We build full flight simulators and buy the motion base under the cab from outside.
We need an electric six-leg motion base (hexapod), each with a load frame so that training centres can prove it on site.

1. Travel from mid position, one axis at a time: surge and sway ±1.0 m, heave ±0.8 m, roll and pitch ±20°, yaw ±25°. No combination of leg positions may cause damage.
2. Gross moving load 14,000 kg, load frame included.
3. Speed 0.8 m/s in surge, sway and heave. Upward acceleration 6 m/s² at full load.
4. Duty 16 hours a day, 300 days a year, for ten years, in a heated hall.
5. The load frame carries our 5,780 kg test payload, centre of mass 700 mm above its feet. The feet form three pairs at 120°, each pair 2,400 mm out and 740 mm apart, with four M20 screws per foot on a 120 mm square. The feet need one plane within 0.5 mm. Add a raised deck, open in the middle and at least 1 m above the feet, and covered boxes for our motion sensors.
6. Parked, the face that takes frame or cab is at most 2.8 m high, to suit our access bridge. Floor fixings stay within a 9 m circle on grouted concrete. The building supplies the anchors.
7. At most 20 t without payload. The hall crane lifts 10 t.
8. Supply is 400 V three-phase through our separate drive cabinet. There is no air or oil supply.
9. If power fails, the platform settles to its parked position by itself, with people aboard. No single failure, a cut cable included, may drive a leg into its end harder than it can take. Stop functions to ISO 13849-1, level d.
10. 40 a year. Works cost under EUR 450,000 each, without the cabinet.
11. The maker is a heavy machine builder with machining, fabrication, sheet metal, coating and electrical shops, and suppliers for castings, forgings, extrusions, mouldings, rubber and drive parts.

# The design

**What each leg must do**

14,000 kg is 137 kN, or 22.9 kN a leg before the legs' slope. At the lowest flying pose (heave -0.8 m) a leg rises 0.682 mm per mm of length, so it holds 22.9 / 0.682 = 34 kN. At heave +0.8 m that ratio is 0.848, so 0.8 m/s of heave asks for 0.68 m/s of leg.

**Where the joints stand**

The lower joints lie 2,870 mm from the centre in pairs 300 apart, the upper ones 2,220 mm out in pairs 220 apart. A leg measures 3,120 mm parked. This puts the mounting face at 2,450 mm. With the lower joints also at 2,220 mm the legs would stand steeper and the face would rise to 2,846 mm, over the limit.

The brief's single moves take the legs from 3,272 to 4,534 mm, or 1,262 mm. A stroke of 1,500 mm covers that with room at both ends.

**Turning torque into thrust**

The motor is a frameless 450 N m unit with 850 N m peak and 1,200 rpm. Rotor, hub and screw have 0.257 + 0.074 + 0.066 = 0.397 kg m². Through the screw that inertia acts as extra mass at the rod, so the lead decides:

| Option | Sized at the brief's limits | Result |
|---|---|---|
| Lead 20 mm | 2,040 rpm at 0.68 m/s; inertia acts as 39 t a leg | too slow: the motor turns 1,200 rpm at most |
| Lead 40 mm | 1,020 rpm; 9.8 t; 8.4 m/s² when centred | chosen |
| Lead 80 mm | rated thrust 32 kN | can't raise 34 kN steadily |
| Motor beside the leg, with belt | 850 N m on a 200 mm pulley pulls 8.5 kN; a broken belt frees the leg | rejected |
| Motor in line with the screw | adds 572 mm of leg, and the face still stays under 2.8 m | chosen |

At 90% efficiency the 40 mm lead gives 450 × 2π × 0.9 / 0.04 = 64 kN rated and 120 kN peak.

The worst combination of stroke ends would ask an estimated 72 kN of a leg, which only peak torque raises. So the controller bars combinations that ask over 64 kN steadily. This costs some combined travel, but none of the brief's single moves. Level ones ask at most 47 kN, at 1.0 m of sway. At 20° of roll, with the load's centre 1,650 mm above the upper joints, the hardest-pressed leg bears 32.7 kN of the weight and rises 0.697 mm per mm of length: 32.7 / 0.697 = 47 kN. Pitch asks the same, and 25° of yaw 34 kN.

The rotor's hub is keyed to the end of the 80 mm screw. A matched pair of 31314 tapered bearings takes the thrust into the front flange. The nut is bolted to the piston of a hollow 130 mm rod. The screw's free tip turns in a 6206 whose support slides in the rod.

**Coming down without power**

A holding brake would leave people hanging in the air, so there is none. The screw back-drives, and resistors across the motor phases in the cabinet let the platform sink.

Something must then catch it. At 0.8 m/s a leg carries 9.8 t of inertia plus 5.7 t of load, or 5.0 kJ. Weight adds up to 36 kN × 135 mm = 4.9 kJ from limit switch to end of cushion. That makes 9.9 kJ in a level, centred descent.

Six oil buffers stand in a collar at the tube's head. Each has a 40 mm piston: 1,257 mm² at 358 bar gives 45 kN, and over 60 mm about 2.5 kJ. Six give 270 kN and 15 kJ.

Separate cushions at each end would need 72 buffers a machine. Here 36 serve both ends. Head ring, six posts and stop plate form a fixed cage, in which guide sleeve and collar ring slide, held apart by the buffers. Running in, the rod pushes the collar ring down. Running out, the piston lifts the sleeve.

**Joints that follow every pose**

Across all combinations of stroke ends a lower joint needs nearly 70° of swivel and 56° of hinge. A spherical bearing tilts far less, so each joint is a swivel shaft in tapered bearings with a hinge pin through its eye.

The worst stop is estimated at 224 kN on a joint, 316 kN if the motor brakes too. The 50 mm pin runs in two lined bushes 35 mm long: 316,000 / (2 × 35 × 50) = 90 MPa against 240 allowed. The pin only rocks, and rollers would dent it. A lower shaft's eye overhangs its block, so the bearing next to it is a 33122; the other swivel bearings are 33016.

**A load frame that needs no giant mill**

Three trusses of box section, 1,384 mm deep over their plates, meet at three corners above the joint blocks. A tower carries the open deck 1.2 m above the payload's feet. Three folded boxes hang underneath for sensors.

The payload's feet lie on a circle almost 5 m across. Milling six pads true on the welded frame would need a machine of that size. Instead each pad gets a small chock, milled to its surveyed height.

**Materials and processes at 40 a year**

Tooling for castings or forgings would be spread over few pieces, so plate, bar and sawn sections do most of the work. The exception is the finned motor housing, where one extrusion profile serves 480 lengths a year. It is used in two 250 mm lengths, each bored from both ends.

| Pieces | Material | Process |
|---|---|---|
| Sub-plates, foot and seat plates, trim plate, load pads, lifting eyes | S355 | flame cut; all but the trim plate drilled; seats and pads ground |
| Sole plates, deck plates, load chocks | S355 | plasma cut; chocks milled |
| Gussets, end plates, lug covers, keepers | S355 | laser cut |
| Yoke plates, upper pads | S355 | flame cut, milled flat, nickel-plated |
| Floor and upper blocks | S355 | milled, seats ground in line |
| Frame and tower members, conduit | S355 | sawn, welded |
| Tube, rod | S355 | sawn from finished stock, welded, honed or chromed |
| Flanges, tube foot, head ring, piston, rod plug | S355 | turned |
| Swivel shafts, forks | 42CrMo4 | turned, milled; shafts ground |
| Collar ring, stop plate, strike ring, guide sleeve | 42CrMo4 | turned |
| Buffer barrels and plungers | 42CrMo4 | turned, ground; plungers chromed |
| Caps, posts, covers, hubs, tip supports, spacers, shaft plates | C45 | turned |
| Hinge pins; thrust washers | 100Cr6; bronze | turned; pins hardened and ground |
| Motor housings | 6063-T6 | extruded, bored |
| Terminal boxes, lids; buffer cups | 6061-T6 | milled, laser cut; turned |
| Sensor hoods and boxes | 5052-H32 | laser cut, folded |
| Gaskets; boards; buffer springs | foam; FR4; spring steel | laser cut; etched; coiled |

Bought: motors, ball screws, bearings, bushes, seals, encoders, switches, filters, plugs and fasteners.

**Cables**

Each leg has a 32 mm power cable from its terminal box and a 9 mm feedback cable from the encoder socket. Both hang in loops and run over the floor to keyed plugs for the cabinet's leads. A two-channel encoder and three switches in the tube's wall serve the stop functions.

**Building and greasing it**

Floor blocks, upper blocks and legs are built on the bench. Dowelled stacks are reamed together and kept as sets. On site the frame stands on trestles. Each leg is pinned to its upper eye, then each floor block slides inward into its two forks. So little more than hinge pins, studs and cables is fitted there.

Greasing is done parked and dead. The ball nut's nipple then lies behind a breather that screws out of the tube.

**Check against the brief**

| Target | Verdict |
|---|---|
| Travel | met: surge and sway 1.1 m, heave 0.9 m, roll and pitch 23°, yaw 30° |
| Any combination of leg positions | to be tested; joint ranges cover all stroke ends |
| 14,000 kg | met by calculation: the brief's single moves ask at most 47 kN of a leg against 64 rated, and the controller bars combinations that ask more than 64 |
| 0.8 m/s | met: at least 0.94 in heave and 1.09 in surge and sway over the travel asked, at full motor speed, which lasts two seconds at most |
| 6 m/s² | met by calculation with the platform centred: 8.4; missed at 1.0 m of surge, and by most at 1.0 m of sway: (120 − 47) / (47 / 9.81 + 9.8 × 0.90) = 5.4, see step 3; to be tested at tilted poses |
| Ten years' duty | to be tested. Thrust bearings are estimated at 900 million turns under 33 kN; over 48,000 h that allows a mean of 312 rpm. The ball screw's life isn't shown: for as many turns under that load it needs a dynamic rating of 33 × ∛900 = 319 kN, which its maker must confirm before release, or the screw must grow |
| Payload pattern, deck, sensor boxes | met; deck 1.2 m above the feet |
| Frame carries 5,780 kg | not shown: its stresses and its welds' fatigue, at 6 m/s² and in a stop on the buffers, have to be worked out before release |
| Feet in one plane within 0.5 mm | to be tested by survey |
| Face 2.8 m, floor circle 9 m | met: 2.45 m and 7.9 m |
| 20 t; 10 t crane | met by estimate: 17 t; heaviest lift 8.2 t |
| 400 V, no air or oil supply | met |
| Settling without power | to be tested with the cabinet's resistors |
| No single failure | missed: a cut power cable also cuts off the resistors, and from more than about 300 mm of stroke the leg falls harder than its buffers take. Cables and locked plugs must lie inside the fence; see step 1 |
| ISO 13849-1, level d | to be tested with the cabinet |
| EUR 450,000 | not costed; served by six equal legs, shared buffers, sawn sections and one housing profile |

Two more weak spots remain. A tilted descent on four legs brings an estimated 15.5 kJ before the resistors take their part, against 15 kJ of buffer. In the 316 kN case the smaller swivel bearings keep an estimated static margin of only 1.1, which is little for a shock: either that load must come down or these bearings must grow. The first buffer goes to a drop test.

**What is to be done next**

The model that follows has none of these changes yet. All four steps hold up its release.

1. Give each leg its own braking resistors, with a contactor held open through the power cable, so that a cut closes it. The terminal box will grow.
2. Work out their resistance and heat, so that a cut cable or a tilted descent leaves the buffers less than 15 kJ and every joint sees well under 316 kN; otherwise enlarge the smaller swivel bearings.
3. Ask the buyer whether 6 m/s² must also hold at the ends of surge and sway. A leg would then need 129 kN of peak thrust, so a stronger motor and drive.
4. Have the ball screw's maker confirm its dynamic rating, and work out the load frame's stresses and its welds' fatigue; enlarge what falls short.

design.py (build123d, millimetres) builds the pieces and their assembly, and ends with product, the parts list, where each made piece names the folder of its shop programs. Its other words: bodies: what moves as one, the first standing still; joins: how the copies of a body hold; joints: a tree, each at 0 in the pose drawn; stops: copies that meet at the end of a range; loops: pins that close a linkage; couples: gears, screws, belts and cables; followers: pushed along until they touch; springs: their two ends; cables: drawn only; order: each copy with the way it comes from, and how far; show: about six seconds of the product at work; stands: false if it is held, hung or bolted down; mounted: what a wall, door or bench holds; yearly: how many are made in a year; spec: the ratings, loads, sizes and flows of such a product; drives: what moves each axis; tools: tool points with their payload; fills: oil, gas, sand, potting or vacuum in a vessel, not drawn; tolerances: datums, sizes and fits that matter, by piece. Part 1 of 4:

FILE: design.py
"""Electric six-leg motion base for a full flight simulator, parked under its test frame."""

from collections import defaultdict
from functools import cache
from math import atan2, cos, degrees, dist, hypot, radians, sin, sqrt, tan
from typing import NamedTuple

from build123d import *


WAYS = {"+X": (1, 0, 0), "-X": (-1, 0, 0), "+Y": (0, 1, 0), "-Y": (0, -1, 0), "+Z": (0, 0, 1), "-Z": (0, 0, -1)}
COARSE = {3: 0.5, 4: 0.7, 5: 0.8, 6: 1, 8: 1.25, 10: 1.5, 12: 1.75, 16: 2, 20: 2.5, 24: 3}
CLEAR = {4: 4.5, 5: 5.5, 6: 6.6, 8: 9, 10: 11, 12: 13.5, 16: 17.5, 20: 22, 24: 25}
SUNK_HEAD = {4: 8.96, 10: 22.4, 20: 40.3}  # ISO 10642 heads
UP, DOWN = (Align.CENTER, Align.CENTER, Align.MIN), (Align.CENTER, Align.CENTER, Align.MAX)


class Turned(NamedTuple):
    """A round piece along z: steps of (diameter, length) or cones of (diameter, length, end diameter); 0 inside is solid."""
    outside: list
    inside: list = []
    start: float = 0
    edge: float = 1  # lead-in chamfer on every outer corner
    roots: list = []  # r, z and radius of the fillet at each loaded shoulder


class Holes(NamedTuple):
    """Equal holes in one face. kind: drilled, pointed, tapped, reamed, countersunk (d is the screw's) or flat (a counterbore)."""
    spots: list
    face: str
    d: float
    depth: float
    kind: str = "drilled"
    through: bool = True
    fine: float = 0
    edge: float = 0  # chamfer at both mouths of a through hole

    @property
    def pitch(self):
        return self.fine or COARSE[self.d]

    @property
    def drill(self):
        return {"tapped": lambda: round(self.d - self.pitch + 0.01, 1), "countersunk": lambda: CLEAR[self.d]}.get(self.kind, lambda: self.d)()

    @property
    def drill_depth(self):
        return self.depth + (2 * self.pitch if self.kind == "tapped" and not self.through else 0)


class Member(NamedTuple):
    """A sawn box section along z, w along x and h along y; its ends are mitred about y."""
    w: float
    h: float
    wall: float
    length: float
    start: float = 0
    end: float = 0


def polar(r, angle):
    return r * cos(radians(angle)), r * sin(radians(angle))


def bolt_circle(diameter, count, z, first=0):
    return [(*polar(diameter / 2, first + k * 360 / count), z) for k in range(count)]


def grid(xs, ys, z):
    return [(x, y, z) for x in xs for y in ys]


def both(v):
    return -v, v


def mirrored(half):
    """An outline that is symmetric about x, from its half at y >= 0."""
    return half + [(p[0], -p[1], *p[2:]) for p in half[::-1]]


def oblong(x, y, radius, grown=0):
    """A rounded rectangle from its half sizes, grown all round."""
    return mirrored([(s * (x + grown), y + grown, radius + grown) for s in (1, -1)])


# ---------------------------------------------------------------- Layout
CORNERS = (0, 120, 240)  # floor blocks; the upper blocks stand 60 degrees on
LOWER_R, LOWER_GAP, LOWER_Z = 2870, 300, 240
UPPER_R, UPPER_GAP = 2220, 220
LEG, STROKE = 3120, 1500
LEG_SPAN = (Vector(UPPER_R, -UPPER_GAP / 2).rotate(Axis.Z, 60) - Vector(LOWER_R, LOWER_GAP / 2)).length
UPPER_Z = LOWER_Z + sqrt(LEG ** 2 - LEG_SPAN ** 2)
SEAT, PILOT, TIGHT = 0.024, 0.1, 0.09  # on diameter: m6 bearing seats, play of spigots, press fits
H7, BUSH_FIT = 0.02, 0.07  # over the nominal size: a bush's seat, and the bush, which brings its own oversize
LEAD_IN = 1
EDGE_BREAK = 0.5  # on the cut edges that a hand meets; small pieces are tumbled instead

# ---------------------------------------------------------------- Floor
SUB_R, SUB_L, SUB_W, SUB_T = 2330, 1520, 780, 60  # each sub-plate is two halves, welded: the cutting table is 1250 wide
FOOT_R, FOOT_L, FOOT_W, FOOT_T, FOOT_CUT = 2620, 1040, 1080, 40, 310
STUDS = [(2680, 190), (2950, 455), (3310, 455), (3570, 190)]
ANCHORS = [(2390, 205), (2390, 610), (2780, 610), (3220, 610), (3660, 610), (3790, 205)]
GROUT_HOLES, FOOT_EYES = [(2460, 355), (2710, 605), (3050, 685), (3390, 625), (3640, 375)], [(3390, y) for y in both(400)]
SUB_SEAM, SUB_BEVEL = (310, 1310), 6  # a double V under the foot plate, for handling only: each half has its own anchors
STUD_D, STUD_L, STUD_IN, ANCHOR_D, WASHER = 24, 150, 40, 45, (25, 72, 5)
BLOCK_X, BLOCK_L, BLOCK_W, BLOCK_H, BLOCK_R = 90, 335, 530, 235, 105  # BLOCK_X: from the hinge pin to the inner face
SOLE_T = 30  # the block's lowest 30 mm are a plate of their own: the vise opens 240
BLOCK_Z = SUB_T + FOOT_T + SOLE_T
BLOCK_MID = LOWER_R + BLOCK_X + BLOCK_L / 2
SHAFT_Z = LOWER_Z - BLOCK_Z
BLOCK_BOLTS = [(x, y) for x in both(125) for y in (-240, -55, 55, 240)]  # from below
BLOCK_DOWELS, DOWEL_D, DOWEL_L, DOWEL_IN = [(0, y) for y in both(225)], 20, 90, 30
SUB_OUTLINE = [(0, 0), (SUB_L, 0), (SUB_L, SUB_W, 10), (0, SUB_W, 10)]
SUB_HOLES = [Holes([(r - SUB_R, y, SUB_T) for r, y in STUDS], "+Z", STUD_D, SUB_T, "tapped"),
             Holes([(r - SUB_R, y, SUB_T) for r, y in ANCHORS], "+Z", ANCHOR_D, SUB_T, edge=EDGE_BREAK),
             Holes([(r - SUB_R, y, SUB_T) for r, y in GROUT_HOLES], "+Z", 35, SUB_T, edge=EDGE_BREAK)]
FOOT_OUTLINE = [(x + FOOT_R - BLOCK_MID, y, 5) for x, y in mirrored([(FOOT_L, FOOT_W / 2 - FOOT_CUT), (FOOT_L - FOOT_CUT, FOOT_W / 2), (0, FOOT_W / 2)])]
FOOT_HOLES = [Holes([(r - BLOCK_MID, s * y, FOOT_T) for r, y in STUDS for s in both(1)], "+Z", CLEAR[STUD_D], FOOT_T),
              Holes([(x, y, 0) for x, y in BLOCK_BOLTS], "-Z", 20, FOOT_T, "countersunk"),
              Holes([(x, y, 0) for x, y in BLOCK_DOWELS], "-Z", DOWEL_D, FOOT_T, "reamed"),
              Holes([(r - BLOCK_MID, y, FOOT_T) for r, y in FOOT_EYES], "+Z", 20, FOOT_T, "tapped")]
SOLE_OUTLINE = mirrored([(BLOCK_L / 2, BLOCK_W / 2), (-BLOCK_L / 2, BLOCK_W / 2)])
SOLE_HOLES = [Holes([(x, y, SOLE_T) for x, y in BLOCK_BOLTS], "+Z", CLEAR[20], SOLE_T),
              Holes([(x, y, SOLE_T) for x, y in BLOCK_DOWELS], "+Z", DOWEL_D + 0.5, SOLE_T)]
BLOCK_FACETS = [(BLOCK_W / 2 - BLOCK_R + y, BLOCK_H - BLOCK_R + z) for y, z in (polar(BLOCK_R, a) for a in (0, 30, 60, 90))]
BLOCK_SECTION = [(BLOCK_W / 2, 0), *BLOCK_FACETS, *[(-y, z) for y, z in BLOCK_FACETS[::-1]], (-BLOCK_W / 2, 0)]

# ---------------------------------------------------------------- Swivels and hinges
# A stop on the buffers puts up to 224 kN on a joint, 316 at most while the motor brakes too
TAPER, CUP_W = (80, 125, 36), 29.5  # ISO 355 tapered roller bearing 33016, C0 285 kN
MAIN_TAPER, MAIN_CUP_W = (110, 180, 56), 43  # 33122, C0 630 kN, next to the overhung eye of a lower shaft
CAP_SHIM, THRUST_SHIM = (80, 100, 0.5), (120, 150, 0.5)  # DIN 988 shim rings, picked at assembly
HINGE_BUSH, BUSH_GAP = (50, 60, 35), 4  # ISO 4379 sizes; a hinge only rocks, and rollers would dent its pin
HINGE_BORE = HINGE_BUSH[0] + 0.13  # C10 as supplied, so that the bush keeps its running play once it is pressed in
# DIN 3760 A shaft seals; seals and wiper are drawn as plain rings, as they sit when fitted
CAP_SEAL, LUG_SEAL, EYE_SEAL = (100, 125, 12), (80, 115, 10), (140, 180, 12)
PIN_SEAL = (50, 58, 4)  # its lip points outward: dirt stays out, old grease gets out
MAIN_FILLET, SPACER_T = 8, 11  # 190 MPa in the fillet at 120 kN; the spacer bridges it, as it is larger than the cone's own radius
SEAT_DEPTH, CUP_SEAT = CAP_SEAL[2] + 1 + TAPER[2], TAPER[1] - 0.03  # N7
MAIN_DEPTH, MAIN_SEAT = EYE_SEAL[2] + 1 + SPACER_T + MAIN_TAPER[2], MAIN_TAPER[1] - 0.03
CAGE_ROOM, MAIN_CAGE_ROOM = 6, 10  # behind a cup's back face
BLOCK_BORE, BLOCK_NIPPLES = TAPER[1] - 10, grid([0], both(130), BLOCK_H)
BLOCK_SEATS = {1: [(CUP_SEAT, SEAT_DEPTH)],  # (diameter, depth) from the outer and from the inner face
               -1: [(MAIN_SEAT, MAIN_DEPTH), (MAIN_TAPER[1] - 14, MAIN_DEPTH + MAIN_CAGE_ROOM)]}
EYE_D, EYE_BORE, EYE_W, EYE_LEAD, SLOT_W, FLATS = 110, HINGE_BUSH[1] + H7, 80, 0.5, 84, 132
EYE_HALF = 45  # from the pin to where an eye's taper begins
EAR_R, EAR_FLAT, EAR_TAPER, EAR_LEAD = 55, 85, 60, 2
CAP_H, CAP_RECESS, CAP_PCD, NIPPLE_SINK, NIPPLE_CONE = 42, 3, 56, 12, 2.2
INNER_CONE = BLOCK_X + MAIN_DEPTH - MAIN_TAPER[2]  # big faces of the two cones, from the hinge pin
OUTER_CONE = BLOCK_X + BLOCK_L - SEAT_DEPTH + TAPER[2]
SHAFT_END = OUTER_CONE + CAP_SHIM[2] + CAP_RECESS  # the cap is screwed home on the shaft; its shim sets the preload
CENTRE_HOLE, SHAFT_COLLAR, SHOULDER = (5.8, 5), BLOCK_X - 4, INNER_CONE - SPACER_T
MAIN_JOURNAL, END_JOURNAL = (MAIN_TAPER[0] + SEAT, SPACER_T + MAIN_TAPER[2] + 2), (TAPER[0] + 0.01, TAPER[2] + 9)  # m6; j6, so that the cap's screws draw the outer cone on
LOWER_SHAFT = Turned([(EYE_D - 40, 20, EYE_D), (EYE_D, EYE_D / 2 - 20 + EYE_HALF), (EYE_D, SHAFT_COLLAR - EYE_HALF, EYE_SEAL[0]), (EYE_SEAL[0], SHOULDER - SHAFT_COLLAR), MAIN_JOURNAL,
                      (MAIN_JOURNAL[0], SHAFT_END - SHOULDER - MAIN_JOURNAL[1] - END_JOURNAL[1], END_JOURNAL[0]), END_JOURNAL],
                     [(0, SHAFT_END + EYE_D / 2 - CENTRE_HOLE[1]), (0, *CENTRE_HOLE[::-1])], -EYE_D / 2, roots=[(MAIN_JOURNAL[0] / 2, SHOULDER, MAIN_FILLET)])
LOWER_FLAT = (-EYE_D / 2 - 1, BLOCK_X - 7)
LOWER_SHAFT_HOLES = [Holes(bolt_circle(CAP_PCD, 6, SHAFT_END), "+Z", 10, 20, "tapped", False)]
SPACER_BORE = MAIN_TAPER[0] + PILOT
SHAFT_SPACER = Turned([(EYE_SEAL[0] - 1, SPACER_T)], [(SPACER_BORE + 2 * MAIN_FILLET, MAIN_FILLET, SPACER_BORE), (SPACER_BORE, SPACER_T - MAIN_FILLET)], edge=0.5)
CAP = Turned([(CAP_SEAL[0], CAP_H - 4), (CAP_SEAL[0], 4, CAP_SEAL[0] - 8)], [(TAPER[0] + PILOT, CAP_RECESS), (0, CAP_H - CAP_RECESS)], edge=0.5)
CAP_HOLES = [Holes(bolt_circle(CAP_PCD, 6, CAP_H), "+Z", CLEAR[10], CAP_H - CAP_RECESS), Holes(bolt_circle(CAP_PCD, 6, CAP_H), "+Z", 18, 11, "flat", False)]
BLOCK_HOLES = [Holes([(x, y, 0) for x, y in BLOCK_BOLTS], "-Z", 20, 35, "tapped", False),
               Holes([(x, y, 0) for x, y in BLOCK_DOWELS], "-Z", DOWEL_D, DOWEL_IN + 2, "reamed", False),
               Holes([(0, 0, BLOCK_H)], "+Z", 16, 30, "tapped", False),  # for a lifting eye
               Holes(BLOCK_NIPPLES, "+Z", 20, NIPPLE_SINK - NIPPLE_CONE, "pointed", False),
               Holes(BLOCK_NIPPLES, "+Z", 10, NIPPLE_SINK + 12, "tapped", False, 1),
               Holes(BLOCK_NIPPLES, "+Z", 9, BLOCK_H - SHAFT_Z - BLOCK_BORE / 2 + 7)]
PIN_D, PIN_OUT, KEEPER_T, KEEPER_IN = HINGE_BUSH[0], 12, 5, 18  # KEEPER_IN: from the pin's axis to the keeper's edge
PIN = Turned([(PIN_D - 0.01, FLATS + PIN_OUT)], start=-FLATS / 2, edge=1.5)
PIN_SLOT, PIN_OILWAY = (FLATS / 2 - 0.3, FLATS / 2 + KEEPER_T + 0.3), 0  # the grease comes out between the two bushes, square to the load
PIN_HOLES = [Holes([(0, 0, FLATS / 2 + PIN_OUT)], "+Z", 10, 10, "tapped", False, 1), Holes([(0, 0, FLATS / 2 + PIN_OUT)], "+Z", 9, FLATS / 2 + PIN_OUT - PIN_OILWAY + 3, through=False),
             *[Holes([(s * PIN_D / 2, 0, PIN_OILWAY)], face, BUSH_GAP, PIN_D / 2 - 3) for s, face in ((1, "+X"), (-1, "-X"))]]
KEEPER_SCREWS = [(x, 32) for x in both(20)]
KEEPER_OUTLINE = [(-31, KEEPER_IN + 0.5, 3), (31, KEEPER_IN + 0.5, 3), (31, 44, 3), (-31, 44, 3)]
KEEPER_HOLES = [Holes([(x, y, KEEPER_T) for x, y in KEEPER_SCREWS], "+Z", CLEAR[6], KEEPER_T)]
WASHER_SPIGOT, WASHER_T = (EYE_W - BUSH_GAP) / 2 - HINGE_BUSH[2], (SLOT_W - EYE_W) / 2 - 0.1  # pressed into the eye, each washer is captive and carries a seal
THRUST_WASHER = Turned([(EYE_BORE + 0.06, WASHER_SPIGOT), (70, WASHER_T)], [(PIN_SEAL[1], WASHER_SPIGOT + WASHER_T)], -WASHER_SPIGOT, 0.3)

# ---------------------------------------------------------------- Upper block, from the middle of its two hinge pins
# One body with an arch; its flange is a plate of its own, as the vise opens 240
LUG_W, LUG_TOP, ARCH_TOP, ARCH_R = 420, 95, 80, 110
LUG_BLEND = [(LUG_W / 2, 72, 35), (LUG_W / 2 + 12, LUG_TOP - 3), (LUG_W / 2 + 12, LUG_TOP)]  # y, z: the sides flare into the flange
OUTER_LUG, INNER_LUG = (135, 203), (-170, -240)  # face in the arch, end face
OUTER_DROP, OUTER_ROUND, INNER_DROP, INNER_ROUND = 142, 80, 85, 85
YOKE_W, YOKE_T, YOKE_CORNER, COVER_T = 530, 56, 25, 12
PAD_L, PAD_W, PAD_T, PLATE_STOCK = 625, 660, 56, 60  # yoke plate and pad are milled flat from this stock
SEAL_STOP = (EYE_D + 1, 2)  # a lip in each face of the arch, which lets the eye through
OUTER_CUP = OUTER_LUG[0] + SEAL_STOP[1] + LUG_SEAL[2] + CAGE_ROOM  # shoulders of the two cups
INNER_CUP = INNER_LUG[1] + SEAT_DEPTH
LUG_SEATS = {way: [(CUP_SEAT, abs(end - cup)), (LUG_SEAL[1], abs(end - arch) - SEAL_STOP[1]), (SEAL_STOP[0], abs(end - arch) + 45)]
             for way, (arch, end), cup in ((1, OUTER_LUG, OUTER_CUP), (-1, INNER_LUG, INNER_CUP))}
# Plate and cap are screwed home on the shaft's ends from their faces; the shim under the cap sets the preload
SHAFT_PLATE_T, PLATE_SPIGOT = 12, 4  # the plate takes the leg's inward thrust; its spigot pilots in the cone's bore and backs the countersinks
UPPER_START, UPPER_END = INNER_CUP - TAPER[2] - CAP_SHIM[2] - CAP_RECESS, OUTER_CUP + TAPER[2] - PLATE_SPIGOT
UPPER_JOURNAL, UPPER_FLAT, UPPER_BLEND = TAPER[0] + SEAT, both(105), 120  # the eye tapers over the whole length of its flats: 135 MPa in the blend at 120 kN
UPPER_TAPER = UPPER_FLAT[1] - EYE_HALF
UPPER_SHAFT = Turned([(UPPER_JOURNAL, UPPER_FLAT[0] - UPPER_START), (UPPER_JOURNAL, UPPER_TAPER, EYE_D), (EYE_D, 2 * EYE_HALF), (EYE_D, UPPER_TAPER, UPPER_JOURNAL), (UPPER_JOURNAL, UPPER_END - UPPER_FLAT[1])],
                     [(*CENTRE_HOLE, 0), (0, UPPER_END - UPPER_START - CENTRE_HOLE[1])], UPPER_START, roots=[(UPPER_JOURNAL / 2, z, UPPER_BLEND) for z in UPPER_FLAT])
UPPER_SHAFT_HOLES = [Holes(bolt_circle(CAP_PCD, 6, z), face, 10, depth, "tapped", False) for z, face, depth in ((UPPER_START, "-Z", 20), (UPPER_END, "+Z", 24))]
SHAFT_PLATE = Turned([(TAPER[0] - PILOT, PLATE_SPIGOT), (CAP_SEAL[0], SHAFT_PLATE_T)], start=-PLATE_SPIGOT, edge=0.5)
SHAFT_PLATE_HOLES = [Holes(bolt_circle(CAP_PCD, 6, SHAFT_PLATE_T), "+Z", 10, SHAFT_PLATE_T + PLATE_SPIGOT, "countersunk")]
LUG_BOLT_X, LUG_BOLT_Y, LUG_DOWEL_Y = (168, -205), (-175, 0, 175), [60]
PAD_DOWELS, PAD_DOWEL_L = [(-140, -130), (110, 130)], 100  # through the pad, into yoke plate and seat plate
LUG_NIPPLES = (190, -186)
YOKE_BOLTS = [(-195 + 72 * k, y) for k in range(6) for y in both(240)]
PAD_BOLTS = [(x, y) for x in (-280, -200, 200, 280) for y in both(298)]
COVER_SCREWS = (-68, -120)
LUG_HOLES = [Holes(grid(LUG_BOLT_X, LUG_BOLT_Y, LUG_TOP), "+Z", 20, 38, "tapped", False),
             Holes(grid(LUG_BOLT_X, LUG_DOWEL_Y, LUG_TOP), "+Z", 16, 22, "reamed", False),
             Holes([(OUTER_LUG[1], 0, z) for z in COVER_SCREWS], "+X", 10, 21, "tapped", False),
             *[Holes(grid(LUG_NIPPLES, [s * LUG_W / 2], 0), face, d, depth, kind, d == 5) for s, face in ((1, "+Y"), (-1, "-Y"))
               for d, depth, kind in ((6, 9, "tapped"), (5, (LUG_W - UPPER_GAP - LUG_SEAL[1]) / 2 + 1, "drilled"))]]
YOKE_OUTLINE = mirrored([(OUTER_LUG[1], YOKE_W / 2 - YOKE_CORNER), (OUTER_LUG[1] - YOKE_CORNER, YOKE_W / 2),
                         (INNER_LUG[1] + YOKE_CORNER, YOKE_W / 2), (INNER_LUG[1], YOKE_W / 2 - YOKE_CORNER)])
YOKE_HOLES = [Holes(grid(LUG_BOLT_X, LUG_BOLT_Y, YOKE_T), "+Z", 20, YOKE_T, "countersunk"),
              Holes(grid(LUG_BOLT_X, LUG_DOWEL_Y, YOKE_T), "+Z", 16, YOKE_T, "reamed"),
              Holes([(x, y, YOKE_T) for x, y in YOKE_BOLTS], "+Z", CLEAR[16], YOKE_T),
              Holes([(x, y, 0) for x, y in PAD_DOWELS], "-Z", DOWEL_D, YOKE_T, "reamed")]
COVER_OUTLINE = mirrored([(LUG_TOP + YOKE_T, YOKE_W / 2 - YOKE_CORNER), (LUG_TOP, YOKE_W / 2 - YOKE_CORNER),
                          *[(z, y, *r) for y, z, *r in LUG_BLEND[::-1]], (-OUTER_DROP, LUG_W / 2, OUTER_ROUND)])
COVER_HOLES = [Holes([(z, 0, COVER_T) for z in COVER_SCREWS], "+Z", 10, COVER_T, "countersunk")]
PAD_OUTLINE = mirrored([(PAD_L / 2, PAD_W / 2, 3), (-PAD_L / 2, PAD_W / 2, 3)])
PAD_HOLES = [Holes([(x, y, 0) for x, y in YOKE_BOLTS], "-Z", 16, 38, "tapped", False), Holes([(x, y, 0) for x, y in PAD_BOLTS], "-Z", 20, PAD_T, "countersunk"),
             Holes([(x, y, 0) for x, y in PAD_DOWELS], "-Z", DOWEL_D, PAD_T, "reamed")]

# ---------------------------------------------------------------- Leg: stations along it, from the lower hinge pin
FORK_D, FORK_SLOT, FORK_FLANGE_D, FORK_FLANGE_T, FORK_PCD = 160, 120, 240, 47, 204
FLANGE_D, FLANGE_T, HOUSING_L, STATOR_D, SPIGOT = 360, 36, 500, 280, 8
Z_REAR = 212
Z_HOUSING = Z_REAR + FLANGE_T
Z_FRONT = Z_HOUSING + HOUSING_L
Z_FOOT = Z_FRONT + FLANGE_T
FOOT_FLANGE_D, FOOT_FLANGE_T, FOOT_NECK, TUBE_PCD = 235, 28, 66, 205
TUBE_D, TUBE_WALL, TUBE_L = 160, 8, 1720
TUBE_BORE = TUBE_D - 2 * TUBE_WALL + 0.8  # honed
Z_TUBE = Z_FOOT + FOOT_FLANGE_T + FOOT_NECK
HEAD_D, COLLAR_D, STOP_D, RING_T, HEAD_NECK, POST_GAP, CUSHION, STRIKE_T = 305, 295, 285, 27, 20, 118, 60, 15
Z_HEAD = Z_TUBE + TUBE_L + HEAD_NECK
Z_POST = Z_HEAD + RING_T
Z_COLLAR = Z_POST + POST_GAP
Z_STOP = Z_COLLAR + RING_T + CUSHION
Z_STRIKE = Z_STOP + RING_T - STRIKE_T
TOP_FORK_D, TOP_FORK_SLOT = 150, 200  # the slot's depth lets the lugs in at the steepest poses

# Motor
FIN_D, FIN_DEPTH, FIN_GAP, FLAT_R = 345, 14, 5.5, 167
FIN_GAPS = (16.5, 20.5, 33, 37, 41, 45, 49, 53, 57, 69.5, 73.5)  # in each quarter, between two flats
TIE_R, TIE_ANGLES, TIE_L, TIE_IN = 158, (27, 63), 570, 20
TIE_SPOTS = [polar(TIE_R, a + q) for q in (0, 90, 180, 270) for a in TIE_ANGLES]
Z_STACK, STACK_L, END_WINDING, STATOR_BORE, ROTOR_D, HUB_D, HUB_L = 325, 300, 40, 200, 198, 140, 250
THRUST, TAIL = (70, 150, 76), (50, 90, 20)  # ISO 355 tapered roller bearings 31314, face to face: 900 million turns under 33 kN; ISO 15 ball bearing 6210
CUP_OVERHANG = 3  # each cup of the thrust pair stands so far beyond its cone: the two cones measure 70
THRUST_NUT, HUB_NUT = (70, 100, 28), (55, 85, 25)  # locknuts with locking pins, KMT 14 (M70 x 2) and KMT 11 (M55 x 2)
THRUST_SEAT, TAIL_SEAT = THRUST[1] - 0.02, TAIL[1] + 0.02  # ground; the tail's outer ring floats
STATOR_SEAT = STATOR_D - 0.4  # shrunk in; the fit holds until the housing is at 145 C. The same bore pilots both flanges
HALF_L = HOUSING_L / 2  # the housing is two lengths of its extrusion, dowelled and sealed: the lathe bores 126 deep from each end
Z_SEAM, SEAM_DOWELS, SEAM_DOWEL = Z_HOUSING + HALF_L, [(0, y) for y in both(153)], (8, 24)
SEAM_PLAY = 0.3  # round the dowels in the front half: they only line up the fins, and the stator centres both halves
STATOR_PINS, STATOR_PIN = (520, 590), (12, 32)  # the dowels key the stack by its slot, whose closed end stops on the upper one
STATOR_SLOT = (12.1, 5.5, STATOR_PINS[1] + STATOR_PIN[0] / 2 - Z_STACK)
SCREW_SEAL, THRUST_SEAL, SEAL_RUNNER, COVER_RING = (95, 120, 12), (80, 110, 10), (70, 80, 30), (175, 3)
Z_THRUST, Z_TAIL, HUB_LIP = 684, 252, 10
Z_HUB, Z_RUNNER = Z_STACK - HUB_LIP, Z_THRUST + CUP_OVERHANG - SEAL_RUNNER[2]  # the hub's locknut stands clear of the rotor
HUB_THREAD, THRUST_THREAD = (Z_TAIL + TAIL[2], Z_HUB + 4), (Z_HUB + HUB_L, Z_RUNNER + 4)
HUB_BORE, KEY, KEY_OUT = 60, (18, 11, 160), 4  # DIN 6885 A key
KEYWAY = (KEY[0] + 0.04, HUB_BORE / 2 + KEY_OUT + 0.4)
ENCODER_D, ENCODER_L, ENCODER_SHAFT, ENCODER_PCD, ENCODER_RECESS, ENCODER_ROOM = 58, 40, 14, 70, 6, 57
ENCODER_BORE, ENCODER_WEB = 22, 6  # the hub's blind bore, and its floor that the centre screw clamps
ENCODER_KEY, ENCODER_KEY_OUT, LEAD_PLUG = (5, 5, 16), 2, (8, 5)  # DIN 6885 A key; diameter and depth of the encoder's own socket
TETHER, TETHER_FOOT = (62, 82, 0.4), (9, 3)  # the encoder's spring ring gives 1 mm either way as the housing warms
Z_SHAFT_END = Z_REAR + ENCODER_RECESS - ENCODER_BORE
FORK_PILOT, COVER_D, COVER_LIP = 120, 180, 12
Z_ENCODER_KEY, Z_SOCKET = Z_SHAFT_END + ENCODER_BORE / 2, Z_REAR - 24
SOCKET_FLAT, SOCKET_FLANGE, SOCKET_SCREWS, SOCKET_HOLE = FORK_FLANGE_D / 2 - 2.5, (42, 42, 3), grid(both(17), both(17), 0), 18.5
FORK_BODY = Z_REAR - FORK_FLANGE_T + EAR_R
LOWER_FORK = Turned([(FORK_D, FORK_BODY), (FORK_FLANGE_D, FORK_FLANGE_T), (FORK_PILOT - PILOT, ENCODER_RECESS - 1)],
                    [(0, FORK_BODY + FORK_FLANGE_T + ENCODER_RECESS - 1 - ENCODER_ROOM), (100, ENCODER_ROOM)], -EAR_R)
KEEPER_TAPS = [Holes([(x, s * FLATS / 2, z) for x, z in KEEPER_SCREWS], face, 6, 14, "tapped", False) for s, face in ((1, "+Y"), (-1, "-Y"))]
LOWER_FORK_HOLES = [Holes(bolt_circle(FORK_PCD, 6, Z_REAR, 30), "+Z", CLEAR[12], FORK_FLANGE_T),
                    Holes([(SOCKET_FLAT, y, Z_SOCKET + x) for x, y, _ in SOCKET_SCREWS], "+X", 3, 9.5, "tapped", False),
                    Holes([(SOCKET_FLAT, 0, Z_SOCKET)], "+X", SOCKET_HOLE, SOCKET_FLAT - 48)]
REAR_FLANGE = Turned([(FLANGE_D, FLANGE_T), (STATOR_SEAT - PILOT, SPIGOT), (130, 20)],
                     [(FORK_PILOT, ENCODER_RECESS), (40, FLANGE_T - ENCODER_RECESS), (TAIL_SEAT, SPIGOT + 20)])
REAR_HOLES = [Holes(bolt_circle(FORK_PCD, 6, 0, 30), "-Z", 12, 27, "tapped", False),
              Holes([(x, y, FLANGE_T) for x, y in TIE_SPOTS], "+Z", 12, TIE_IN + 3, "tapped", False),
              Holes(bolt_circle(ENCODER_PCD, 2, ENCODER_RECESS, 90), "-Z", 4, 11, "tapped", False)]
BOSS_D, FRONT_BOSS, FRONT_SHOULDER, FRONT_LIP = 200, 80, 24, 5
Z_BOSS, Z_GREASE = Z_FRONT - SPIGOT - FRONT_BOSS, Z_FRONT + FLANGE_T / 2
GREASE_ROOM, GREASE_R, GREASE_D, Z_FEED = 124, 88, 12.5, Z_THRUST - 5.5
FRONT_FLANGE = Turned([(BOSS_D, FRONT_BOSS), (STATOR_SEAT - PILOT, SPIGOT), (FLANGE_D, FLANGE_T)],
                      [(THRUST_SEAL[1] - 6, FRONT_LIP), THRUST_SEAL[1:], (GREASE_ROOM, FRONT_SHOULDER - FRONT_LIP - THRUST_SEAL[2]), (THRUST_SEAT, Z_FOOT - Z_THRUST)])
# Grease goes from the nipple in the flange's rim down two plugged drillings to the room under the thrust pair.
# The lower seal keeps it out of the motor, so it rises through both rows, and the upper seal lets the old grease into the tube
FRONT_HOLES = [Holes([(x, y, Z_FOOT - Z_BOSS) for x, y in TIE_SPOTS], "+Z", CLEAR[12], FLANGE_T),
               Holes(bolt_circle(TUBE_PCD, 12, Z_FOOT - Z_BOSS, 15), "+Z", 12, 26, "tapped", False),
               Holes([(-FLANGE_D / 2, 0, Z_GREASE - Z_BOSS)], "-X", 14, 12, "tapped", False, 1.5),
               Holes([(-FLANGE_D / 2, 0, Z_GREASE - Z_BOSS)], "-X", GREASE_D, FLANGE_D / 2 - GREASE_R, "pointed", False),
               Holes([(-GREASE_R, 0, 0)], "-Z", 14, 12, "tapped", False, 1.5), Holes([(-GREASE_R, 0, 0)], "-Z", GREASE_D, Z_GREASE - Z_BOSS - 4, "pointed", False),
               Holes([(-BOSS_D / 2, 0, Z_FEED - Z_BOSS)], "-X", 6, 8, "tapped", False), Holes([(-BOSS_D / 2, 0, Z_FEED - Z_BOSS)], "-X", 5, (BOSS_D - GREASE_ROOM) / 2 + 1)]
Z_SHIM = Z_THRUST + THRUST[2]
Z_COVER, COVER_GAP, COVER_SEAL = Z_SHIM + THRUST_SHIM[2], 0.3, 28  # the tube's foot clamps cover, shim and outer rings; the cover's lip stays off the flange
BEARING_COVER = Turned([(THRUST[1] - PILOT, Z_FOOT + COVER_GAP - Z_COVER), (COVER_D - PILOT, COVER_LIP - COVER_GAP)],
                       [(SCREW_SEAL[1], COVER_SEAL), (100, Z_FOOT - Z_COVER + COVER_LIP - COVER_SEAL)], edge=0.5)
COVER_GROOVE = (COVER_RING[0], Z_FOOT - Z_COVER + 4, 4.15)  # root, from, width
ROTOR_HUB = Turned([(HUB_D + TIGHT, HUB_L - HUB_LIP), (160, HUB_LIP)], [(HUB_BORE + 0.02, HUB_L)])

# Terminal box
BOX_L, BOX_W, BOX_H, BOX_WALL, BOX_SIDE, BOX_FLOOR, Z_BOX = 270, 160, 85, 12, 18, 14, 607
BOX_SCREWS, LID_SCREWS = [(x, y) for x in (-90, 105) for y in both(27)], [(x, y) for x in (-125, 0, 125) for y in both(74)]
# The winding's leads leave its end face, lie inside its diameter while it is shrunk in, and are then drawn out through a hole clear above it
LEAD_X, LEAD_D, LEAD_L, LEAD_R, WINDING_END = 92, 32, 38, 112, Z_STACK + STACK_L + END_WINDING
GLAND_D, GLAND_Z, SWITCH_GLAND_Y, LID_T = 50, 49, 38, 4
GASKET_T, GASKET_W, GASKET_IN = 3, 6, 2  # foam in grooves, squeezed by a third when the metal faces meet
TERMINAL_X, TERMINAL_PITCH, TERMINAL_SCREWS, TERMINAL_T, EARTH_AT = -15, 26, both(46), 13, (-60, 27)
BOARD_X, BOARD_SCREWS, STANDOFF = 36, both(44), 8
BOARD_L, BOARD_W, BOARD_T, BOARD_HOLE, NTC_PITCH = 48, 98, 1.6, 3.2, 5.08
DRIVE_PLUG, NTC_PLUG, STATUS_PLUG, SWITCH_PLUGS = (-12, 22), (-12, -24), (1, 0), [(14, y) for y in (20, 0, -20)]
BOX_HOLES = [Holes([(x, y, 0) for x, y in BOX_SCREWS], "-Z", CLEAR[6], BOX_FLOOR), Holes([(*EARTH_AT, 0)], "-Z", CLEAR[8], BOX_FLOOR),
             Holes([(x, y, BOX_H) for x, y in LID_SCREWS], "+Z", 5, 14, "tapped", False)]
TERMINAL_TAPS = Holes(grid([TERMINAL_X], TERMINAL_SCREWS, BOX_FLOOR), "+Z", 5, 8.5, "tapped", False)
BOARD_TAPS = Holes(grid([BOARD_X], BOARD_SCREWS, BOX_FLOOR), "+Z", 3, 7, "tapped", False)
GLAND_X = BOX_WALL + 8 - BOX_L / 2  # the gland's inner end
BOX_PORTS = [Holes([(LEAD_X, 0, 0)], "-Z", LEAD_D, BOX_FLOOR), Holes([(-BOX_L / 2, 0, GLAND_Z)], "-X", GLAND_D + 0.5, BOX_WALL),
             Holes([(BOX_L / 2, SWITCH_GLAND_Y, GLAND_Z)], "+X", 20, BOX_WALL, "tapped", True, 1.5), TERMINAL_TAPS, BOARD_TAPS]
LID_OUTLINE = oblong(BOX_L / 2, BOX_W / 2, 4)
POCKET = (BOX_L / 2 - BOX_WALL, BOX_W / 2 - BOX_SIDE, 12)
ISLAND = (113, 34, 8)  # what the groove under the box encloses: every hole through its floor
LID_GASKET, BASE_GASKET = ((oblong(*inner, GASKET_W - 0.4), oblong(*inner, 0.4)) for inner in (POCKET, ISLAND))
REAR_HOUSING_HOLES = [Holes([(x, y, HALF_L) for x, y in SEAM_DOWELS], "+Z", SEAM_DOWEL[0], SEAM_DOWEL[1] / 2 + 2, "reamed", False)]
HOUSING_HOLES = [Holes([(-FLAT_R, y, Z_BOX - Z_SEAM + x) for x, y in BOX_SCREWS], "-X", 6, 15, "tapped", False),
                 Holes([(-FLAT_R, EARTH_AT[1], Z_BOX - Z_SEAM + EARTH_AT[0])], "-X", 8, 15, "tapped", False),
                 Holes([(-FLAT_R, 0, Z_BOX - Z_SEAM + LEAD_X)], "-X", LEAD_D, FLAT_R - STATOR_D / 2 + 2),
                 Holes([(-FLAT_R, 0, z - Z_SEAM) for z in STATOR_PINS], "-X", STATOR_PIN[0], FLAT_R - STATOR_D / 2 + 1, "reamed"),
                 Holes([(x, y, 0) for x, y in SEAM_DOWELS], "-Z", SEAM_DOWEL[0] + SEAM_PLAY, SEAM_DOWEL[1] / 2 + 2, through=False)]

POWER_D, SIGNAL_D, POWER_PLUG, SIGNAL_PLUG = 32, 9, (70, 160), (27, 70)

# Tube: its foot has a spigot in the bore, its head a socket over the ground end, and each stops on a shoulder.
# The head takes a fillet weld. The butt welds of tube and rod go right through: the turned piece has a 45 degree bevel down to a root face
FOOT_SPIGOT, FOOT_BORE, TUBE_END, HEAD_HUB, FOOT_BEVEL, ROD_BEVEL = 8, 137, (TUBE_D - 1, 16), 174, 6, 13
TUBE_FOOT = Turned([(FOOT_FLANGE_D, FOOT_FLANGE_T), (TUBE_D, FOOT_NECK - FOOT_BEVEL), (TUBE_D, FOOT_BEVEL, TUBE_D - 2 * FOOT_BEVEL), (TUBE_BORE - PILOT / 2, FOOT_SPIGOT)],
                   [(COVER_D, COVER_LIP), (FOOT_BORE, FOOT_FLANGE_T + FOOT_NECK + FOOT_SPIGOT - COVER_LIP)])
TUBE_FOOT_HOLES = [Holes(bolt_circle(TUBE_PCD, 12, FOOT_FLANGE_T, 15), "+Z", CLEAR[12], FOOT_FLANGE_T)]
# At full speed the rod draws 640 L/min, at under 0.03 bar, through a filter in the foot's neck that the piston never reaches
VENT_ANGLE, Z_VENT, VENT_THREAD = 150, 848, (30, 1.5)
WAYS["vent"] = (*polar(1, VENT_ANGLE), 0)
VENT_HOLES = [Holes([(*polar(TUBE_D / 2, VENT_ANGLE), Z_VENT - Z_FOOT)], "vent", VENT_THREAD[0], (TUBE_D - FOOT_BORE) / 2 + 2, "tapped", True, VENT_THREAD[1])]
Z_BREATHER, Z_PORT = 1035, 2528  # bore, guide band and the sleeve's skirt are greased through the upper port
# Three switches, set 0.6 back from the bore, sense the nut's flange and the piston. The lower limit lies opposite the breather, 75 before the cushion.
# The park switch, on within 8 of the end, and the upper limit, also 75 before the cushion, lie over the vent
SWITCHES, SWITCH_THREAD, SWITCH_LEAD, SWITCH_OUTLET = [("vent", 908), ("-X", Z_BREATHER), ("vent", 2485)], (12, 1), 4, 14
LEAD_CLIPS, CLIP_SIZE = (2300, 1900, 1500, 1100), (20, 14, 9)
TUBE_HOLES = [Holes([(TUBE_D / 2, 0, z - Z_TUBE) for z in (Z_BREATHER, Z_PORT)], "+X", 16, TUBE_WALL + 1, "tapped", True, 1.5),
              *[Holes([(*(TUBE_D / 2 * v for v in WAYS[face][:2]), z - Z_TUBE)], face, SWITCH_THREAD[0], TUBE_WALL + 1, "tapped", True, SWITCH_THREAD[1]) for face, z in SWITCHES]]

# Collar: one cushion for both ends of the stroke. Head ring, posts and stop plate are a fixed cage; guide sleeve and collar ring slide in it, held apart by six buffers.
# Running in, the rod's strike ring pushes the collar ring down while the sleeve stands on the head ring; so the leg is parked.
# Running out past its stroke, the piston lifts the sleeve while the collar ring stands against the stop plate.
# Either way the buffers take up to 15 kJ in 60 mm
POST_PCD, POST_D, POST_BUSH, POST_BUSH_LIP, CLOCK = 252, 22, (22, 25, 20), (32, 1.5), 45
BUFFER_PCD, BUFFER_D, BUFFER_THREAD = 224, 72, (36, 1.5)
BUFFER_PEG, PEG_HOLE, POST_NOTCH = (8, 10), 10, POST_D + 0.5  # the plungers stand free on the sleeve's flange, which the posts keep from turning
HEAD_HOLE_PCD, HEAD_HOLE_D = 230, 30
ROD_D, ROD_WALL, ROD_L = 130, 15, 1745
ROD_GROUND = ROD_D - 0.06  # h7 once it is chromed
SLEEVE_D, SLEEVE_IN, SLEEVE_FLANGE, NECK_D = 150, CUSHION + 25, (POST_PCD, 22), 170
ROD_BUSH, COLLAR_BUSH, WIPER = (ROD_D + 0.13, 135, 100), (SLEEVE_D + 0.13, 155, 60), (ROD_D, 140, 7)  # ISO 3547 wrapped bushes, lined with PTFE, their bores as fitted
HEAD_RING = Turned([(HEAD_HUB, TUBE_END[1] + HEAD_NECK), (HEAD_D, RING_T)], [(TUBE_END[0] + PILOT / 2, TUBE_END[1]), (TUBE_BORE, HEAD_NECK + RING_T)], -HEAD_NECK - TUBE_END[1])
HEAD_HOLES = [Holes(bolt_circle(POST_PCD, 6, RING_T, CLOCK), "+Z", CLEAR[12], RING_T), Holes(bolt_circle(HEAD_HOLE_PCD, 6, RING_T, CLOCK + 30), "+Z", HEAD_HOLE_D, RING_T)]
COLLAR_L = Z_STRIKE - Z_COLLAR
COLLAR_RING = Turned([(COLLAR_D, RING_T), (NECK_D, COLLAR_L - RING_T)], [(COLLAR_BUSH[1] + H7, COLLAR_BUSH[2]), (SLEEVE_D + 2, COLLAR_L - COLLAR_BUSH[2])], edge=0.6)
COLLAR_HOLES = [Holes(bolt_circle(POST_PCD, 6, 0, CLOCK), "-Z", POST_BUSH[1], RING_T, "reamed"),
                Holes(bolt_circle(BUFFER_PCD, 6, 0, CLOCK + 30), "-Z", BUFFER_THREAD[0], RING_T, "tapped", True, BUFFER_THREAD[1])]
BUFFER_L = POST_GAP - SLEEVE_FLANGE[1]
Z_SLEEVE, Z_WIPER = Z_POST - SLEEVE_IN, Z_STOP - 2 - WIPER[2]
SLEEVE_L = Z_WIPER + WIPER[2] - Z_SLEEVE
GUIDE_SLEEVE = Turned([(TUBE_BORE - 0.15, SLEEVE_IN), SLEEVE_FLANGE, (SLEEVE_D - PILOT, SLEEVE_L - SLEEVE_IN - SLEEVE_FLANGE[1])],
                      [(ROD_D + 2, SLEEVE_L - ROD_BUSH[2] - WIPER[2]), (ROD_BUSH[1] + H7, ROD_BUSH[2]), WIPER[1:]], edge=0.6)
SLEEVE_HOLES = [Holes(bolt_circle(BUFFER_PCD, 6, SLEEVE_IN + SLEEVE_FLANGE[1], CLOCK + 30), "+Z", PEG_HOLE, SLEEVE_FLANGE[1])]

SLEEVE_NOTCHES = Holes(bolt_circle(POST_PCD, 6, SLEEVE_IN, CLOCK), "-Z", POST_NOTCH, SLEEVE_FLANGE[1])
POST = Turned([(POST_D - 0.2, Z_STOP - Z_POST)], edge=0.5)
POST_HOLES = [Holes([(0, 0, z)], face, 12, 26, "tapped", False) for z, face in ((0, "-Z"), (Z_STOP - Z_POST, "+Z"))]
STOP_PLATE = Turned([(STOP_D, RING_T)], [(NECK_D + 4, RING_T)])
STOP_HOLES = [Holes(bolt_circle(POST_PCD, 6, RING_T, CLOCK), "+Z", CLEAR[12], RING_T)]

# Buffer: a twin-tube oil buffer for 2.5 kJ, 45 kN at 360 bar
# The piston drives the oil out of the barrel through a row of orifices, and shuts them one by one; its own bleed hole stays open.
# The oil comes back behind it through the cup and the barrel's port, and closed-cell foam in the cup makes room for the rod. A spring in the rod pushes the plunger out again
BUFFER_BORE, BARREL_D, CUP_BORE, BUFFER_ROD, BUFFER_BOSS = 40, 50, 65, 25, (48, 5.5)
ORIFICE_D, ORIFICES, BLEED_R = 1, (16, 27.5, 36.5, 45, 52, 56.5), 16.5  # the strokes at which the orifices shut
PLUNGER_LAND, PLUNGER_NOSE, PLUNGER_FOOT, PLUNGER_FLOOR, PLUNGER_EDGE = 7, 2, (22, 3), 8, 0.3  # parked, the nose stands on the bore's end
PLUNGER_PLAY, GUIDE_PLAY, CHROME = 0.04, 0.2, 0.04  # on diameter
BUFFER_SEAL, BUFFER_RING, BUFFER_CLIP, BUFFER_GROOVE = (BUFFER_ROD, 35, 7), (62, 2), (56.4, 68, 2.5), 2.65  # DIN 472 for 65
CUP_GAPS, CUP_GUIDE, CUP_PILOT, BUFFER_FLANGE_T, OVERTRAVEL = (1.5, 0.5), 5, 3, 7, 1  # gaps under and over the cup
BUFFER_PORT, BUFFER_PLUG, RING_LEAD = (16, 7), (4, 10), (CUP_BORE, 1.7, CUP_BORE + 1.2)
BUFFER_FOAM = (BARREL_D, 60, 64)  # as the oil squeezes it when parked; it fills the cup with the plunger right out
BUFFER_OIL = 0.11  # litres
SPRING_WIRE, SPRING_D, SPRING_COILS, SPRING_FREE, SPRING_L, SPRING_ROOM = 2, 17.5, 40, 230, 102, 18.5
PLUNGER_BACK = CUP_GAPS[0] + CUP_GUIDE + BUFFER_SEAL[2] + OVERTRAVEL + CUSHION  # of its piston, from its foot
PLUNGER_L, CUP_L, SPIGOT_L = PLUNGER_BACK + PLUNGER_LAND + PLUNGER_NOSE, BUFFER_L - sum(CUP_GAPS), RING_T - 1
Z_CUP, Z_SPRING, Z_BORE_END = CUP_GAPS[0] - BUFFER_L, PLUNGER_FLOOR - BUFFER_L, PLUNGER_L - BUFFER_L
Z_BARREL, Z_BUFFER_RING = Z_CUP + CUP_GUIDE + BUFFER_SEAL[2], -BUFFER_BOSS[1] - BUFFER_FLANGE_T / 2
PARK_BUFFER = Turned([(BARREL_D, -Z_BARREL - BUFFER_FLANGE_T - BUFFER_BOSS[1]), (CUP_BORE - PILOT, BUFFER_FLANGE_T), BUFFER_BOSS, (BUFFER_THREAD[0], SPIGOT_L)],
                     [(BUFFER_BORE, Z_BORE_END - Z_BARREL), (SPRING_ROOM, Z_SPRING + SPRING_L - Z_BORE_END), (0, SPIGOT_L - Z_SPRING - SPRING_L)], Z_BARREL, 0.6)
RING_GROOVE, THREAD_RELIEF = (BUFFER_RING[0], Z_BUFFER_RING - BUFFER_GROOVE / 2, BUFFER_GROOVE), (33.7, 0, 3)  # root, from, width
BORE_RELIEF = (BUFFER_BORE + 1, Z_BORE_END - PLUNGER_NOSE, PLUNGER_NOSE)
BUFFER_HOLES = [Holes([(BARREL_D / 2, 0, Z_BORE_END - PLUNGER_NOSE - PLUNGER_EDGE - CUSHION + s) for s in ORIFICES], "+X", ORIFICE_D, (BARREL_D - BUFFER_BORE) / 2 + 0.5),
                Holes(bolt_circle(22, 2, SPIGOT_L), "+Z", 5, 5, "pointed", False)]  # for a face spanner
PLUNGER_ROD, PLUNGER_D = BUFFER_ROD - CHROME, BUFFER_BORE - PLUNGER_PLAY - CHROME
BUFFER_PLUNGER = Turned([BUFFER_PEG, (*PLUNGER_FOOT, PLUNGER_ROD), (PLUNGER_ROD, PLUNGER_BACK - PLUNGER_FOOT[1]), (PLUNGER_D, PLUNGER_LAND), (BUFFER_ROD, PLUNGER_NOSE)],
                        [(0, BUFFER_PEG[1] + PLUNGER_FLOOR), (SPRING_ROOM, PLUNGER_L - PLUNGER_FLOOR)], -BUFFER_PEG[1], PLUNGER_EDGE)
PLUNGER_HOLES = [Holes([(BLEED_R, 0, PLUNGER_BACK + PLUNGER_LAND)], "+Z", ORIFICE_D, PLUNGER_LAND)]
CUP_FLOOR, CUP_MOUTH = CUP_GUIDE + BUFFER_SEAL[2] + CUP_PILOT, BUFFER_BOSS[1] - CUP_GAPS[1]
BUFFER_CUP = Turned([(BUFFER_D, CUP_L)], [(0, CUP_GUIDE), BUFFER_SEAL[1:], (BARREL_D + 2 * PILOT, CUP_PILOT),
                                          (CUP_BORE, CUP_L - CUP_FLOOR - RING_LEAD[1] - CUP_MOUTH), RING_LEAD, (RING_LEAD[2], CUP_MOUTH)], edge=0.6)
CUP_GROOVE, FILL_R = (BUFFER_CLIP[1], CUP_L - CUP_MOUTH, BUFFER_GROOVE), (BARREL_D + CUP_BORE) / 4
ROD_GUIDE = Holes([(0, 0, 0)], "-Z", BUFFER_ROD + GUIDE_PLAY, CUP_GUIDE)
CUP_HOLES = [Holes([(FILL_R, 0, 0)], "-Z", BUFFER_PLUG[0], 2.5, "countersunk", False), Holes([(FILL_R, 0, 0)], "-Z", BUFFER_PLUG[0], CUP_FLOOR, "tapped")]

# Ball screw and rod; screw and nut are made to order, the nut slim enough to run inside the tube
SCREW_D, SCREW_LEAD = 80, 40
NUT_D, NUT_FLANGE, NUT_TAIL, NUT_IN, NUT_PCD, NUT_SCREWS = 112, (142, 20), 66, 124, 127, 12
PISTON_D, PISTON_L, PISTON_NECK = TUBE_BORE - 1, 140, 25  # the weld lies at the neck's end, clear of the stop face, and passes into the sleeve
BAND_W, BAND_T, BAND_GAP, Z_BAND = 50, 1.5, 20, 30  # air passes through the band's gap
BAND_SEAT, LUBE_SINK, LUBE_CONE = TUBE_BORE - 2 * BAND_T - 0.2, 5, 1.8
Z_PISTON = Z_SLEEVE - STROKE - PISTON_L
Z_ROD, Z_LUBE = Z_PISTON + PISTON_L + PISTON_NECK, Z_BREATHER - Z_PISTON
BAND_GROOVE = (BAND_SEAT, Z_BAND, BAND_W + 0.2)  # root, from, width
ROD_BORE, ROD_ROOT = ROD_D - 2 * ROD_WALL, ROD_GROUND - 2 * ROD_BEVEL  # honed H8; the root face of its welds
# Neck and rod are lined up by their bores on a copper mandrel, which backs the root: a spigot would keep the tip support out
ROD_RELIEF = (ROD_BORE + 0.8, 50)  # ground through neck and root after welding, so that no fit lies under the weld
PISTON = Turned([(PISTON_D, PISTON_L), (ROD_GROUND, PISTON_NECK - ROD_BEVEL), (ROD_GROUND, ROD_BEVEL, ROD_ROOT)],
                [(NUT_D + PILOT, NUT_IN + 1), (ROD_RELIEF[0], PISTON_L + PISTON_NECK - NUT_IN - 1)], edge=0.6)
# The nut is greased with the leg parked and dead: one of the piston's two nipples then lies behind the breather, which screws out, and feeds the nut's own groove and port
PARKED_TWIST = 42  # of the rod in its tube, one way in a left leg and the other way in a right one
WAYS |= {"left": (*polar(1, PARKED_TWIST), 0), "right": (*polar(1, -PARKED_TWIST), 0)}
PISTON_HOLES = [Holes(bolt_circle(NUT_PCD, NUT_SCREWS, 0), "-Z", 8, 18, "tapped", False),
                *[Holes([(*polar(PISTON_D / 2, s * PARKED_TWIST), Z_LUBE)], face, d, depth, kind, d == 6) for d, depth, kind in ((14, LUBE_SINK - LUBE_CONE, "pointed"), (6, (PISTON_D - NUT_D) / 2 + 1, "tapped"))
                  for s, face in ((1, "left"), (-1, "right"))]]
ROD_HOLES = [Holes([(s * ROD_D / 2, 0, 40)], face, 14, ROD_WALL + 1) for s, face in ((1, "+X"), (-1, "-X"))]  # the rod breathes here; neither bush nor tip support comes so far
PLUG_IN, PLUG_PILOT = 35, 36
PLUG_L = Z_STRIKE - Z_ROD - ROD_L
ROD_PLUG = Turned([(ROD_BORE - PILOT, PLUG_IN), (ROD_ROOT, ROD_BEVEL, ROD_GROUND), (ROD_GROUND, PLUG_L - ROD_BEVEL)], [(0, PLUG_IN + PLUG_L - 7), (PLUG_PILOT + PILOT, 7)], -PLUG_IN)
PLUG_SPOTS = [(x, y) for x in both(32) for y in both(17)]
PLUG_HOLES = [Holes([(x, y, PLUG_L) for x, y in PLUG_SPOTS], "+Z", 16, 26, "tapped", False)]
# The screw's tip turns in a sealed bearing; the support round it only slides, on a band in the rod's bore. So held, the screw whirls at over 4000 rpm
Z_TIP, TIP_BEARING, TIP_SHOULDER, TIP_END = 2710, (30, 62, 16), (37, 10), 8  # ISO 15 ball bearing 6206
SHAFT_CLIP, BORE_CLIP = (28.6, 36, 1.5), (54, 65, 2)  # DIN 471 for 30 and DIN 472 for 62
TIP_D, TIP_LIP, TIP_BAND_W, TIP_BAND_SEAT = ROD_BORE - 1, 7, 15, ROD_BORE - 2 * BAND_T - 0.15
TIP_SUPPORT = Turned([(TIP_D, TIP_LIP + TIP_BEARING[2] + TIP_END)], [(BORE_CLIP[0], TIP_LIP), (TIP_BEARING[1] - 0.02, TIP_BEARING[2] + TIP_END)], -TIP_LIP)
TIP_GROOVE, CLIP_GROOVE = (TIP_BAND_SEAT, -3, TIP_BAND_W + 0.2), (BORE_CLIP[1], TIP_BEARING[2], 2.15)
TIP_HOLES = [Holes(bolt_circle(81, 6, -TIP_LIP), "-Z", 9, TIP_SUPPORT.outside[0][1])]  # air passes
SCREW_TAPS = [Holes([(0, 0, Z_SHAFT_END)], "-Z", 5, 14, "tapped", False)]
STRIKE_RING = Turned([(NECK_D, STRIKE_T)], [(PLUG_PILOT + PILOT, STRIKE_T)], edge=0.5)
STRIKE_HOLES = [Holes([(x, y, STRIKE_T) for x, y in PLUG_SPOTS], "+Z", CLEAR[16], STRIKE_T)]
TOP_FORK_L = LEG - Z_STRIKE - STRIKE_T
FORK_NOSE = (104, 35, TOP_FORK_D)  # clears the arch at every angle
EAR_W, EAR_ROOT = 2 * EAR_R, 4  # the ears' edges are milled back to this width all along the slot, to clear the outer lug at the steepest poses
UPPER_FORK = Turned([FORK_NOSE, (TOP_FORK_D, EAR_R + TOP_FORK_L - FORK_NOSE[1]), (PLUG_PILOT, STRIKE_T + 5)], start=-EAR_R)
UPPER_FORK_HOLES = [Holes([(x, y, TOP_FORK_L) for x, y in PLUG_SPOTS], "+Z", CLEAR[16], TOP_FORK_L - TOP_FORK_SLOT)]

# ---------------------------------------------------------------- Test frame: three trusses, each facing a floor block
SIDE_R, END_R, PLATE_T, WEB_H = 1752, 2769, 12, 1120  # outer faces of the chords, inner faces of the end plates
CHORD_W, CHORD_H, POST_R = 360, 120, 1560
SEAT_R, SEAT_L, SEAT_W, SEAT_T = 1495, 1120, 815, PLATE_STOCK - 0.5  # its underside is ground flat
GUSSET_R, GUSSET_Y = 1410, 860  # inner edge; where it ends along a chord
MAIN_Y, END_POST, BRACE_RUN = 1060, (1665, 2117), 700
BRACES = [(POST_R, 168, 1), (1652, 1950, -1), (1482, 1250, 1)]  # foot of each, and the way it leans; two cross in each end bay
Z_PAD = UPPER_Z + LUG_TOP + YOKE_T
Z_SEAT = Z_PAD + PAD_T
Z_GUSSET = Z_SEAT + SEAT_T
Z_CHORD = Z_GUSSET + PLATE_T
Z_WEB = Z_CHORD + CHORD_H
Z_TOP = Z_WEB + WEB_H + CHORD_H
TOWER_H, TOWER_R, TOWER_FOOT, TOWER_RUN, STRUT_RUN = 1110, 1330, (1610, 700), 410, 320
Z_RING = Z_TOP + TOWER_H


def chord_end(r):
    """How far along a truss its line at r meets the end plate."""
    return (END_R - r * cos(radians(60))) / sin(radians(60))


def leaning(size, wall, run, rise):
    angle = degrees(atan2(run, rise))
    return Member(size, size, wall, hypot(run, rise), angle, angle)


CHORD = Member(CHORD_W, CHORD_H, 6, 2 * chord_end(SIDE_R - CHORD_W / 2), 30, -30)
CROSS_W, CROSS_R = 300, 1575
CROSS_BEAM = Member(CROSS_W, CHORD_H, 6, 2 * (SIDE_R - CHORD_W - CROSS_R / 2) / sin(radians(60)), 30, -30)
SLIM_POST, MAIN_POST = Member(150, 150, 5, WEB_H), Member(200, 200, 6, WEB_H)
BRACE = leaning(150, 5, BRACE_RUN, WEB_H)
TOWER_LEG, TOWER_STRUT = leaning(180, 6, TOWER_RUN, TOWER_H - PLATE_T), leaning(150, 5, STRUT_RUN, TOWER_H)
RING_W, RING_H = 250, 150
RING_BEAM = Member(RING_W, RING_H, 6, 2 * (TOWER_R - RING_W / 2) * tan(radians(30)), -30, 30)
END_W = 2 * (SIDE_R * sin(radians(60)) - chord_end(SIDE_R) * cos(radians(60)))
END_H = WEB_H + 2 * (CHORD_H + PLATE_T)
END_OUTLINE = mirrored([(END_H, END_W / 2), (0, END_W / 2)])
END_HOLES = [Holes(grid((95, 500), both(148), PLATE_T), "+Z", 20, PLATE_T, edge=EDGE_BREAK)]
GUSSET_TIP = Vector(SIDE_R, -GUSSET_Y).rotate(Axis.Z, 60)
# Each gusset is two halves, welded: the cutting table is 1250 wide
GUSSET_OUTLINE = [(0, 0), (END_R - GUSSET_R, 0), (END_R - GUSSET_R, END_W / 2), (GUSSET_TIP.X - GUSSET_R, GUSSET_TIP.Y),
                  (0, GUSSET_TIP.Y - (GUSSET_TIP.X - GUSSET_R) * tan(radians(60)))]
SEAT_OUTLINE = [(x + SEAT_R - UPPER_R, y, 3) for x, y in mirrored([(SEAT_L, SEAT_W / 2), (0, SEAT_W / 2)])]
